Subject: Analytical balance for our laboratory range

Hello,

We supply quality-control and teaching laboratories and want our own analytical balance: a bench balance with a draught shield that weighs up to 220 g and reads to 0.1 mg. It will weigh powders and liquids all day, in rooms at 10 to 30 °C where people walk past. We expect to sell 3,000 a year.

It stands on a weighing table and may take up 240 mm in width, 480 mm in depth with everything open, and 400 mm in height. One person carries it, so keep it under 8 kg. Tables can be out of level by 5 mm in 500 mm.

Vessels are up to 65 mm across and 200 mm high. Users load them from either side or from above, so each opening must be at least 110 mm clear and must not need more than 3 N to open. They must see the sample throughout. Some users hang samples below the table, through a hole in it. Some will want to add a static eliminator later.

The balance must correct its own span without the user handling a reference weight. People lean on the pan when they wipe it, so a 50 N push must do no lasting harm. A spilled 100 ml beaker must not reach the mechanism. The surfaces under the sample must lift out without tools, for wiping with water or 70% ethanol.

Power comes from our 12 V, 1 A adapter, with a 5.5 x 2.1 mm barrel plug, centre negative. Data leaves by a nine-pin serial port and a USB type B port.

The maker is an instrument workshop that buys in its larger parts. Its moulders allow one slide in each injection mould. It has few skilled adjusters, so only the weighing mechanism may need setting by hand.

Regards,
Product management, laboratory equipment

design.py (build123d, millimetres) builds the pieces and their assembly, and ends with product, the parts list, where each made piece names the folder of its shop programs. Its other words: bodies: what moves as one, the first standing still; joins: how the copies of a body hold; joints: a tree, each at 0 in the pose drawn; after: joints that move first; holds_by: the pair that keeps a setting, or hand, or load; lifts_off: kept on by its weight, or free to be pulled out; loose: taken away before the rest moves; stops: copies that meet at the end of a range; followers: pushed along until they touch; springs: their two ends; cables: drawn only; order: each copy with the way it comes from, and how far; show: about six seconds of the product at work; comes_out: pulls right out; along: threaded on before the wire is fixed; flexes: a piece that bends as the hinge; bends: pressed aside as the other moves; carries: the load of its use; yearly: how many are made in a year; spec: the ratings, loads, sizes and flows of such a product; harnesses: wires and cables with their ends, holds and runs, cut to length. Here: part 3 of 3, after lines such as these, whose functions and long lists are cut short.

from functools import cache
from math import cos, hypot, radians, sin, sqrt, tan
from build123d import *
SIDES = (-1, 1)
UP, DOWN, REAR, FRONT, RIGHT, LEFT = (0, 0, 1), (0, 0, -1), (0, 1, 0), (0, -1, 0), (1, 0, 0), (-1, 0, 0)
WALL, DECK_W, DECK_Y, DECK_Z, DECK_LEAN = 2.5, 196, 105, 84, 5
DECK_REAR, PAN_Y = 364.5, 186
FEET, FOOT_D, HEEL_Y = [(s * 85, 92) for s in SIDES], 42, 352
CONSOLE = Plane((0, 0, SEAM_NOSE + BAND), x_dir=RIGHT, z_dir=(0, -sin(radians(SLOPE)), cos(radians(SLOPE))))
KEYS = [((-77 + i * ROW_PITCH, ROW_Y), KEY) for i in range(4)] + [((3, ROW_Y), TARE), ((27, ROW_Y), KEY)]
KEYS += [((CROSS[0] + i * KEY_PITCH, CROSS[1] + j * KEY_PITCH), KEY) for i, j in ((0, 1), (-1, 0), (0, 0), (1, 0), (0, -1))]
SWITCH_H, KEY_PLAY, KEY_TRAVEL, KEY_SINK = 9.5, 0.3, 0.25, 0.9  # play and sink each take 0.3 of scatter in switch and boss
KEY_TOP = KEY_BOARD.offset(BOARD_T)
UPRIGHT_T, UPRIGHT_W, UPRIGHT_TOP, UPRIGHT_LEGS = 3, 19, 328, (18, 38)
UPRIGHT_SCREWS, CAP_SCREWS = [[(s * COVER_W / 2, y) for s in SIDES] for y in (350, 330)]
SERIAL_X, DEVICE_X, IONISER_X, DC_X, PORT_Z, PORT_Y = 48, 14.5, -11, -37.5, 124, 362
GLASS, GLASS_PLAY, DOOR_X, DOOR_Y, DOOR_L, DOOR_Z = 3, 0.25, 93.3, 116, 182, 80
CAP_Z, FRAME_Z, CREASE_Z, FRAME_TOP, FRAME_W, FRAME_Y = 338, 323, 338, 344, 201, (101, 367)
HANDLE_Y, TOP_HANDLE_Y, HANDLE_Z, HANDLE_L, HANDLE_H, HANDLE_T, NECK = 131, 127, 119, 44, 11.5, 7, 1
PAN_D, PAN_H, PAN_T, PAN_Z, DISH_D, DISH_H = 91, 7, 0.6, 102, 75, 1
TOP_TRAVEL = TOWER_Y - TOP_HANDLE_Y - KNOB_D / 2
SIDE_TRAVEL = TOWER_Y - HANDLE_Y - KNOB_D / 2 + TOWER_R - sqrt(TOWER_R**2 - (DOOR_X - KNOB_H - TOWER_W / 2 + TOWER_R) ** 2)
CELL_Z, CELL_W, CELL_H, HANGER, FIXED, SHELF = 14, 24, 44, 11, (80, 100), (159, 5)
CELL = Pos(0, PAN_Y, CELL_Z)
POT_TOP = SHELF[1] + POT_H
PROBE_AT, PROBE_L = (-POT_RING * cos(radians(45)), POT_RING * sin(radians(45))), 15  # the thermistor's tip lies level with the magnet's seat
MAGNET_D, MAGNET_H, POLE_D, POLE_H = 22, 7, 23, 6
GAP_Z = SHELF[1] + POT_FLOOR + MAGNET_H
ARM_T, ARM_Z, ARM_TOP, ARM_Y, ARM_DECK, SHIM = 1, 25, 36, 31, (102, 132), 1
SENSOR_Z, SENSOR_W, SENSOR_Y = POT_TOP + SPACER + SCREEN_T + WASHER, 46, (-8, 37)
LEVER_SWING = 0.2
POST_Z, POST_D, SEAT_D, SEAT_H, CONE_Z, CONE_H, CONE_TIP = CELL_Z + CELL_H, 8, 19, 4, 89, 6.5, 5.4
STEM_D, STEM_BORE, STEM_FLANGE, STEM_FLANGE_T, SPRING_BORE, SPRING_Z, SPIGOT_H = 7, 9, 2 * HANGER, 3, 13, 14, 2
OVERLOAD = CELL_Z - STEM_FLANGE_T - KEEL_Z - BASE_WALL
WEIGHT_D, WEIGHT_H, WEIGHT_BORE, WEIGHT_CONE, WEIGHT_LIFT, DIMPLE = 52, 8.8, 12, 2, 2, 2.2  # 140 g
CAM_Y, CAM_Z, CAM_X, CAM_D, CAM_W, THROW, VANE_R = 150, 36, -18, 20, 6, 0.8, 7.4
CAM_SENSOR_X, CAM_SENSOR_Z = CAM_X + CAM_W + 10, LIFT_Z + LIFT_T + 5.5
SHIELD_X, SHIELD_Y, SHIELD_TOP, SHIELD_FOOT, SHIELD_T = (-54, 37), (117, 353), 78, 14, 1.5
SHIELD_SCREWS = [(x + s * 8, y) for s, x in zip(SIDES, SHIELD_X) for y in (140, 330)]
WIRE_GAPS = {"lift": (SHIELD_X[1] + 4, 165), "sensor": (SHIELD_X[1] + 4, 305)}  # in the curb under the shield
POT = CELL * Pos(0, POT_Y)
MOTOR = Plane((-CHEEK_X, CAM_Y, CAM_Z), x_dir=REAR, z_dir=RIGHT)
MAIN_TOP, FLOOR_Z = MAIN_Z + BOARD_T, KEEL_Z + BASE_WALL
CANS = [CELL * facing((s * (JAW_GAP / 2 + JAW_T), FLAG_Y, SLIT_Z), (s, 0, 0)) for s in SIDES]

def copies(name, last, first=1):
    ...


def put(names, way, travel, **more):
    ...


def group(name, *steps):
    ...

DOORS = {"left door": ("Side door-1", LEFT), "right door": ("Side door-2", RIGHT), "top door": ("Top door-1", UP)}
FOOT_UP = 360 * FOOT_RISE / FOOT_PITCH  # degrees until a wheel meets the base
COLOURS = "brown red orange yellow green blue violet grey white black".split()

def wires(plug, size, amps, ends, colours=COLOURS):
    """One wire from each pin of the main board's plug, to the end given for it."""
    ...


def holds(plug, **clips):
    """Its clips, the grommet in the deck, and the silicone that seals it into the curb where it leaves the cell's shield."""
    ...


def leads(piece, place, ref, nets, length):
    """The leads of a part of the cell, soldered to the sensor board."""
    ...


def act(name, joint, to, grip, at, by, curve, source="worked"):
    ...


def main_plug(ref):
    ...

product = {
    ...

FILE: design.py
    "springs": [{"copy": "Overload spring-1", "from": ["frame", (0, PAN_Y, CELL_Z + SPRING_Z)], "to": ["post", (0, PAN_Y, POST_Z + SPIGOT_H)]}],
    "stops": [
        {"joint": "left door", "at": 0, "between": ["Side door-1", "Corner post-1"]}, {"joint": "left door", "at": SIDE_TRAVEL, "between": ["Knob-1", "Tower-1"]},
        {"joint": "right door", "at": 0, "between": ["Side door-2", "Corner post-2"]}, {"joint": "right door", "at": SIDE_TRAVEL, "between": ["Knob-2", "Tower-1"]},
        {"joint": "top door", "at": 0, "between": ["Top door-1", "Cap-1"]}, {"joint": "top door", "at": TOP_TRAVEL, "between": ["Knob-3", "Cap-1"]},
        *[{"joint": foot, "at": FOOT_UP, "between": [f"Foot wheel-{i}", "Base-1"]} for i, foot in enumerate(("left foot", "right foot"), 1)],
        {"joint": "overload", "at": 0, "between": ["Post stem-1", "Cell block-1"]}, {"joint": "overload", "at": -OVERLOAD, "between": ["Post stem-1", "Base-1"]},
        {"joint": "weight", "at": -WEIGHT_LIFT, "between": ["Internal weight-1", "Pan post-1"]},
        {"joint": "lever", "at": -LEVER_SWING, "between": ["Lever arm-1", "Lower stop-1"]}, {"joint": "lever", "at": LEVER_SWING, "between": ["Lever arm-1", "Upper stop-1"]},
    ],
    "carries": [{"on": ["Pan-1"], "newtons": 2.2}],
    "order": [
        {"put": ["Base-1"]}, put("Port cover-1", DOWN, 15), put(["Bubble level-1", *copies("Wire clip", 4)], UP, 60),
        *[step for i in (1, 2) for step in (group(f"foot {i}", f"Foot bolt-{i}", put(f"Foot wheel-{i}", DOWN, 15)), put(f"@foot {i}", DOWN, 45))],
        group("magnet", "Magnet pot-1", put("Centre pin-1", DOWN, 20), put("Magnet-1", UP, 25), put("Pole-1", UP, 25), put(["Lower stop-1", "Thermistor-1"], UP, 20)),
        group("arm", "Coil former-1", put("Coil-1", UP, 15), put("Lever arm-1", UP, 20), put(copies("Coil screw", 2), UP, 20)),
        group("cell", "Cell block-1", put(copies("Cell dowel", 2), DOWN, 15), put(copies("Corner load screw", 2), UP, 15), put("Position sensor-1", LEFT, 15), put("Emitter-1", RIGHT, 15),
              put("@magnet", UP, 50), put(copies("Pot screw", 2), DOWN, 20),
              put(copies("Arm shim", 2), LEFT, 10), put(copies("Arm shim", 4, 3), RIGHT, 10), put("@arm", UP, 40),
              put(copies("Arm screw", 2), LEFT, 40), put(copies("Arm nut", 2), RIGHT, 15), put(copies("Cover spacer", 2), UP, 30), put("Magnet cover-1", UP, 20),
              put("Upper stop-1", UP, 25), put("Stop nut-1", UP, 10), put(copies("Board washer", 2), UP, 15), put("Sensor board-1", UP, 25), put(copies("Cover screw", 2), UP, 35),
              put("Post stem-1", DOWN, 50), put("Overload spring-1", UP, 40), put("Pan post-1", UP, 15)),
        put("@cell", UP, 70), put(copies("Cell screw", 2), DOWN, 25),
        group("lift", "Lift bracket-1", put(["Motor-1", "Motor shaft-1"], LEFT, 15), put(copies("Motor screw", 2), RIGHT, 10), {"put": ["Cam-1"], "path": [(10, 0, 0), (0, 0, 50)]},
              {"put": ["Cam sensor-1"], "path": [(7, 0, 0), (0, 0, 50)]}, put("Lug screw-1", UP, 40), put("Lug nut-1", DOWN, 10)),
        put("@lift", UP, 60), put(copies("Bracket screw", 2), UP, 50),
        put("Fork-1", UP, 40), put("Pivot pin-1", LEFT, 50), put(copies("Pin clip", 2), UP, 15), put("Internal weight-1", UP, 45),
        put(copies("Column", 2), UP, 60), put("Weight guard-1", UP, 35), put("Spring holder-1", UP, 35), put(copies("Holder screw", 2), UP, 20), put("Cell shield-1", UP, 90), put(copies("Shield screw", 4), UP, 70),
        group("console", "Key board-1", put(copies("Key switch", len(KEYS)) + copies("Key button", len(KEYS)), CONSOLE.z_dir, 15), put("Host socket-1", -CONSOLE.z_dir, 15),
              put(copies("Display spacer", 4), CONSOLE.z_dir, 15), put("Display-1", CONSOLE.z_dir, 15), put(copies("Display screw", 4), CONSOLE.z_dir, 15), put(copies("Display nut", 4), -CONSOLE.z_dir, 15)),
        group("top", "Housing-1", put(["Display window-1", "Level window-1", "Lamp window-1"], UP, 20), put("Key film-1", CONSOLE.z_dir, 10), put(copies("Door track", 2), UP, 15),
              put(copies("Corner post", 2), UP, 15), put(copies("Post screw", 2), DOWN, 35), put(copies("Wire clip", 6, 5), DOWN, 35),
              put("@console", -CONSOLE.z_dir, 25), put(copies("Key board screw", 6), -CONSOLE.z_dir, 20)),
        put("@top", UP, 80), put(copies("Case screw", 6), DOWN, 60), put("Grommet-1", UP, 40),
        group("main", "Main board-1", put([f"{port} socket-1" for port in ("Serial", "Device", "Ioniser", "DC")], UP, 20)),
        {"put": ["@main"], "path": [(0, -10, 0), (0, 0, 50)]}, put(copies("Main board screw", 4), UP, 20),
        put(copies("Upright", 2), UP, 60), put(copies("Upright screw", 2), UP, 20), put("Earth spring-1", UP, 20),
        put("Tower-1", UP, 250), put(copies("Tower screw", 4), REAR, 15), put(copies("Tower foot screw", 2), UP, 250),
        put("Floor plate-1", UP, 260), put("Wall plate-1", FRONT, 15), put("Draft ring-1", UP, 30), group("pan", "Pan-1", put("Pan hub-1", DOWN, 20)), put("@pan", UP, 30),
        *[step for i, (door, (pane, way)) in enumerate(DOORS.items(), 1) for step in (
            group(f"knob {i}", f"Knob screw-{i}", put(f"Knob-{i}", -Vector(way), 10)), group(f"handle {i}", f"Handle-{i}", put(f"Handle insert-{i}", -Vector(way), 10), put(f"Handle back-{i}", -Vector(way), 10)),
            group(door, pane, put(f"@handle {i}", way, 20), put(f"@knob {i}", -Vector(way), 15)))],
        put("Front pane-1", UP, 260), put("@left door", UP, 260), put("@right door", UP, 260), put("Cap-1", UP, 20), put(copies("Post screw", 4, 3), UP, 20),
        *[{"put": [f"Upright screw-{i}"], "path": [(0, 0, -20), (-30 * s, 0, 0), (0, 40, 0)]} for i, s in zip((3, 4), SIDES)], put("@top door", UP, 20), put("Top frame-1", UP, 30),
        put("Rear cover-1", REAR, 15), put(copies("Rear cover screw", 4), REAR, 15),
        put(["Seal-1", "Cable clip-1"], REAR, 15), put("DC plug-1", REAR, 25),
    ],
    "harnesses": [
        {"name": "Coil leads", "after": "Sensor board-1",
         "ends": {"coil": {"on": "Coil-1", "by": "lead", "at": (POT * Pos(9.3, 10.3, GAP_Z + POLE_H)).position, "out": UP, "row": (0.74, -0.67, 0), "pitch": 1},
                  "pads": {"board": "Sensor board-1", "ref": "J2", "out": LEFT}},
         "holds": {"arm": {"by": "glue", "on": "Lever arm-1", "at": (CELL * Pos(4.5, 143, ARM_Z + ARM_T + 0.6)).position, "along": REAR},
                   "board": {"by": "glue", "on": "Sensor board-1", "at": (POT * Pos(11, 25, SENSOR_Z - 0.6)).position, "along": RIGHT}},
         "runs": [["coil", 17, (8, 322, 42), "arm", 19, (5, 333, 46), "board", 6, "pads"]],
         "wires": [["COIL_A", "coil.1", "pads.1", "AWG44 red", 0.02], ["COIL_B", "coil.2", "pads.2", "AWG44 black", 0.02]]},
        leads("Position sensor", CANS[0] * Pos(0, 0, 0.5), "J3", "FIELD_1 VMID FIELD_2", 18), leads("Emitter", CANS[1] * Pos(0, 0, 0.5), "J4", "EMITTER GND", 18),
        leads("Thermistor", POT * Pos(*PROBE_AT, POT_TOP), "J5", "TEMP GND", 25),
        # Two wires tie circuit ground to base, cell and pan, and to tower, floor plate and ring
        {"name": "Lift and earth", "after": "Holder screw-2",
         "ends": {"main": main_plug("J5"), "motor": {"on": "Motor-1", "by": "solder", "at": MOTOR.from_local_coords((0, -1, -26)), "out": DOWN, "row": REAR, "pitch": 8},
                  "sensor": {"on": "Cam sensor-1", "by": "lead", "at": (CAM_SENSOR_X, CAM_Y, CAM_Z - 4), "out": RIGHT, "row": UP, "pitch": 1},
                  "chassis": {"on": "Shield screw-4", "by": "ring M3", "at": (*SHIELD_SCREWS[3], CELL_Z + SHIELD_T), "out": RIGHT, "row": UP, "after": "Shield screw-4"},
                  "tower": {"on": "Upright screw-1", "by": "ring M3", "at": (*UPRIGHT_SCREWS[0], DECK_Z + UPRIGHT_T), "out": RIGHT, "row": UP, "after": "Upright screw-1"}},
         "holds": {**holds("lift", inner=1, front=2, rear=3), "branch": {"at": (28, WIRE_GAPS["lift"][1], FLOOR_Z + 2.5), "along": RIGHT}},
         "runs": [["sensor", 50, (10, 158, 31), (13, 165, 21), "branch"], {"via": ["motor", 45, (-44, 160, 16), "inner", 55, "branch"], "cover": "sleeve"},
                  ["branch", 14, "curb", 45, (58, 168, 12), "front", 92, "rear", 95, (66, 305, 35), "deck", 130, (40, 312, 98), (-20, 325, 90), "main"],
                  ["rear", 70, (67, 320, 15), "chassis"], ["main", 50, (-42, 348, 90), "tower"]],
         "wires": wires("lift", "AWG26", 0.1, ["motor.1", "motor.2", "sensor.1", "sensor.2", "sensor.3", "chassis.1", "tower.1"], COLOURS[:4] + ["blue"] + ["green"] * 2)},
        {"name": "Sensor", "after": "Holder screw-2", "ends": {"main": main_plug("J6"), "sensor": {"board": "Sensor board-1", "ref": "J1", "out": UP}}, "holds": holds("sensor", inner=4),
         "runs": [["sensor", 110, (14, 320, 70), (29, 340, 50), (28, 342, 22), "inner", 30, (29, 309, 12), "curb", 95, (58, 308, 18), (55, 320, 55), "deck", 90, (35, 322, 96), (5, 328, 90), "main"]],
         "wires": wires("sensor", "AWG28", 0.02, [f"sensor.{i}" for i in range(1, 8)])},
        {"name": "Console", "after": "Key board screw-6", "ends": {"main": main_plug("J7"), "keys": {"board": "Key board-1", "ref": "J1"}}, "holds": holds("console", front=5, rear=6),
         "runs": [["keys", 75, "front", 97, "rear", 65, (53, 296, 66), "deck", 80, (42, 305, 98), (24, 318, 89), "main"]], "wires": wires("console", "AWG28", 0.7, [f"keys.{i}" for i in range(1, 11)])},
        {"name": "Adapter lead", "ends": {"plug": {"on": "DC socket-1", "drawn": "DC plug-1", "by": "barrel", "at": (DC_X, PORT_Y + 12, PORT_Z - 20), "out": DOWN},
                                          "adapter": {"by": "open", "at": (DC_X, 440, 2), "out": FRONT}},
         "runs": [["plug", 150, (DC_X, 380, 30), "adapter"]],
         "cables": [{"kind": "2x0.2 cable", "d": 4, "from": "plug", "to": "adapter", "cores": [["GND", "1", "1", "black", 1], ["INLET", "2", "2", "red", 1]]}]},
    ],
    "spec": {
        "size": [218, 381, 354], "grams": 7000, "volts": 12, "watts": 4, "range_c": [10, 30],
        "wetted": ["Pan-1", "Draft ring-1", "Floor plate-1", "Front pane-1", "Side door-1", "Side door-2"], "meets": ["water", "ethanol"],
        "work": [{"drive": "cam", "by": "motor", "out": "weight", "travel": WEIGHT_LIFT, "newtons": 3.7, "rated": 60}],
        "loads": [{"on": "Pan-1", "newtons": 2.2, "way": DOWN, "at": (0, PAN_Y, PAN_Z - DISH_H)}],
        "acts": [
            act("level", "left foot", 720, "Foot wheel-1", (FEET[0][0], FEET[0][1] - FOOT_D / 2, 7), [["Foot bolt-1", "Base-1"], "friction on the bench"], [[0, 70], [10, 55], [720, 55]]),
            # The finger presses the film, which crosses its play and pushes this button
            act("key press", "tare switch", KEY_TRAVEL, "Key button-5", KEY_TOP.from_local_coords((*KEYS[4][0], SWITCH_H)), ["the dome of the bought switch", "Key film-1"], [[0, 1], [0.17, 3.7], [0.23, 3.2], [KEY_TRAVEL, 4]]),
            *[act(f"slide the {door} open", door, SIDE_TRAVEL, f"Handle-{i}", (s * (DOOR_X + GLASS + 8), HANDLE_Y, HANDLE_Z), [[f"Side door-{i}", f"Door track-{i}"]], [[0, 1.4], [2, 1.1], [SIDE_TRAVEL, 1.1]])
              for i, s, door in zip((1, 2), SIDES, DOORS)],
            act("slide the top door open", "top door", TOP_TRAVEL, "Handle-3", (0, TOP_HANDLE_Y, CAP_Z + GLASS + 8), [["Top door-1", "Cap-1"]], [[0, 0.9], [2, 0.7], [TOP_TRAVEL, 0.7]]),
            {"act": "lift", "mate": "beaker 100", "at": (0, PAN_Y, PAN_Z + 40), "hold": "Pan-1", "by": ["its weight"], "curve": [[0, 0], [1, 1.5], [50, 1.5]], "source": "worked"},
            act("lift the pan off to clean it", "pan", 30, "Pan-1", (PAN_D / 2, PAN_Y, PAN_Z - 2), [["Pan hub-1", "Pan post-1"]], [[0, 0.6], [1, 0.5], [30, 0.5]]),
        ],
    },
    "show": [
        {"light": True, "seconds": 0.5}, {"move": {"cam": 180}, "seconds": 0.7}, {"move": {"cam": 360}, "seconds": 0.7},
        {"move": {"left door": SIDE_TRAVEL, "right door": SIDE_TRAVEL}, "seconds": 1.2}, {"move": {"top door": TOP_TRAVEL}, "seconds": 1},
        # In use the servo keeps the lever level; it meets its stop only when overloaded or unpowered
        {"move": {"lever": LEVER_SWING}, "seconds": 0.3}, {"move": {"left door": 0, "right door": 0, "top door": 0, "lever": 0}, "seconds": 1.5},
    ],
}
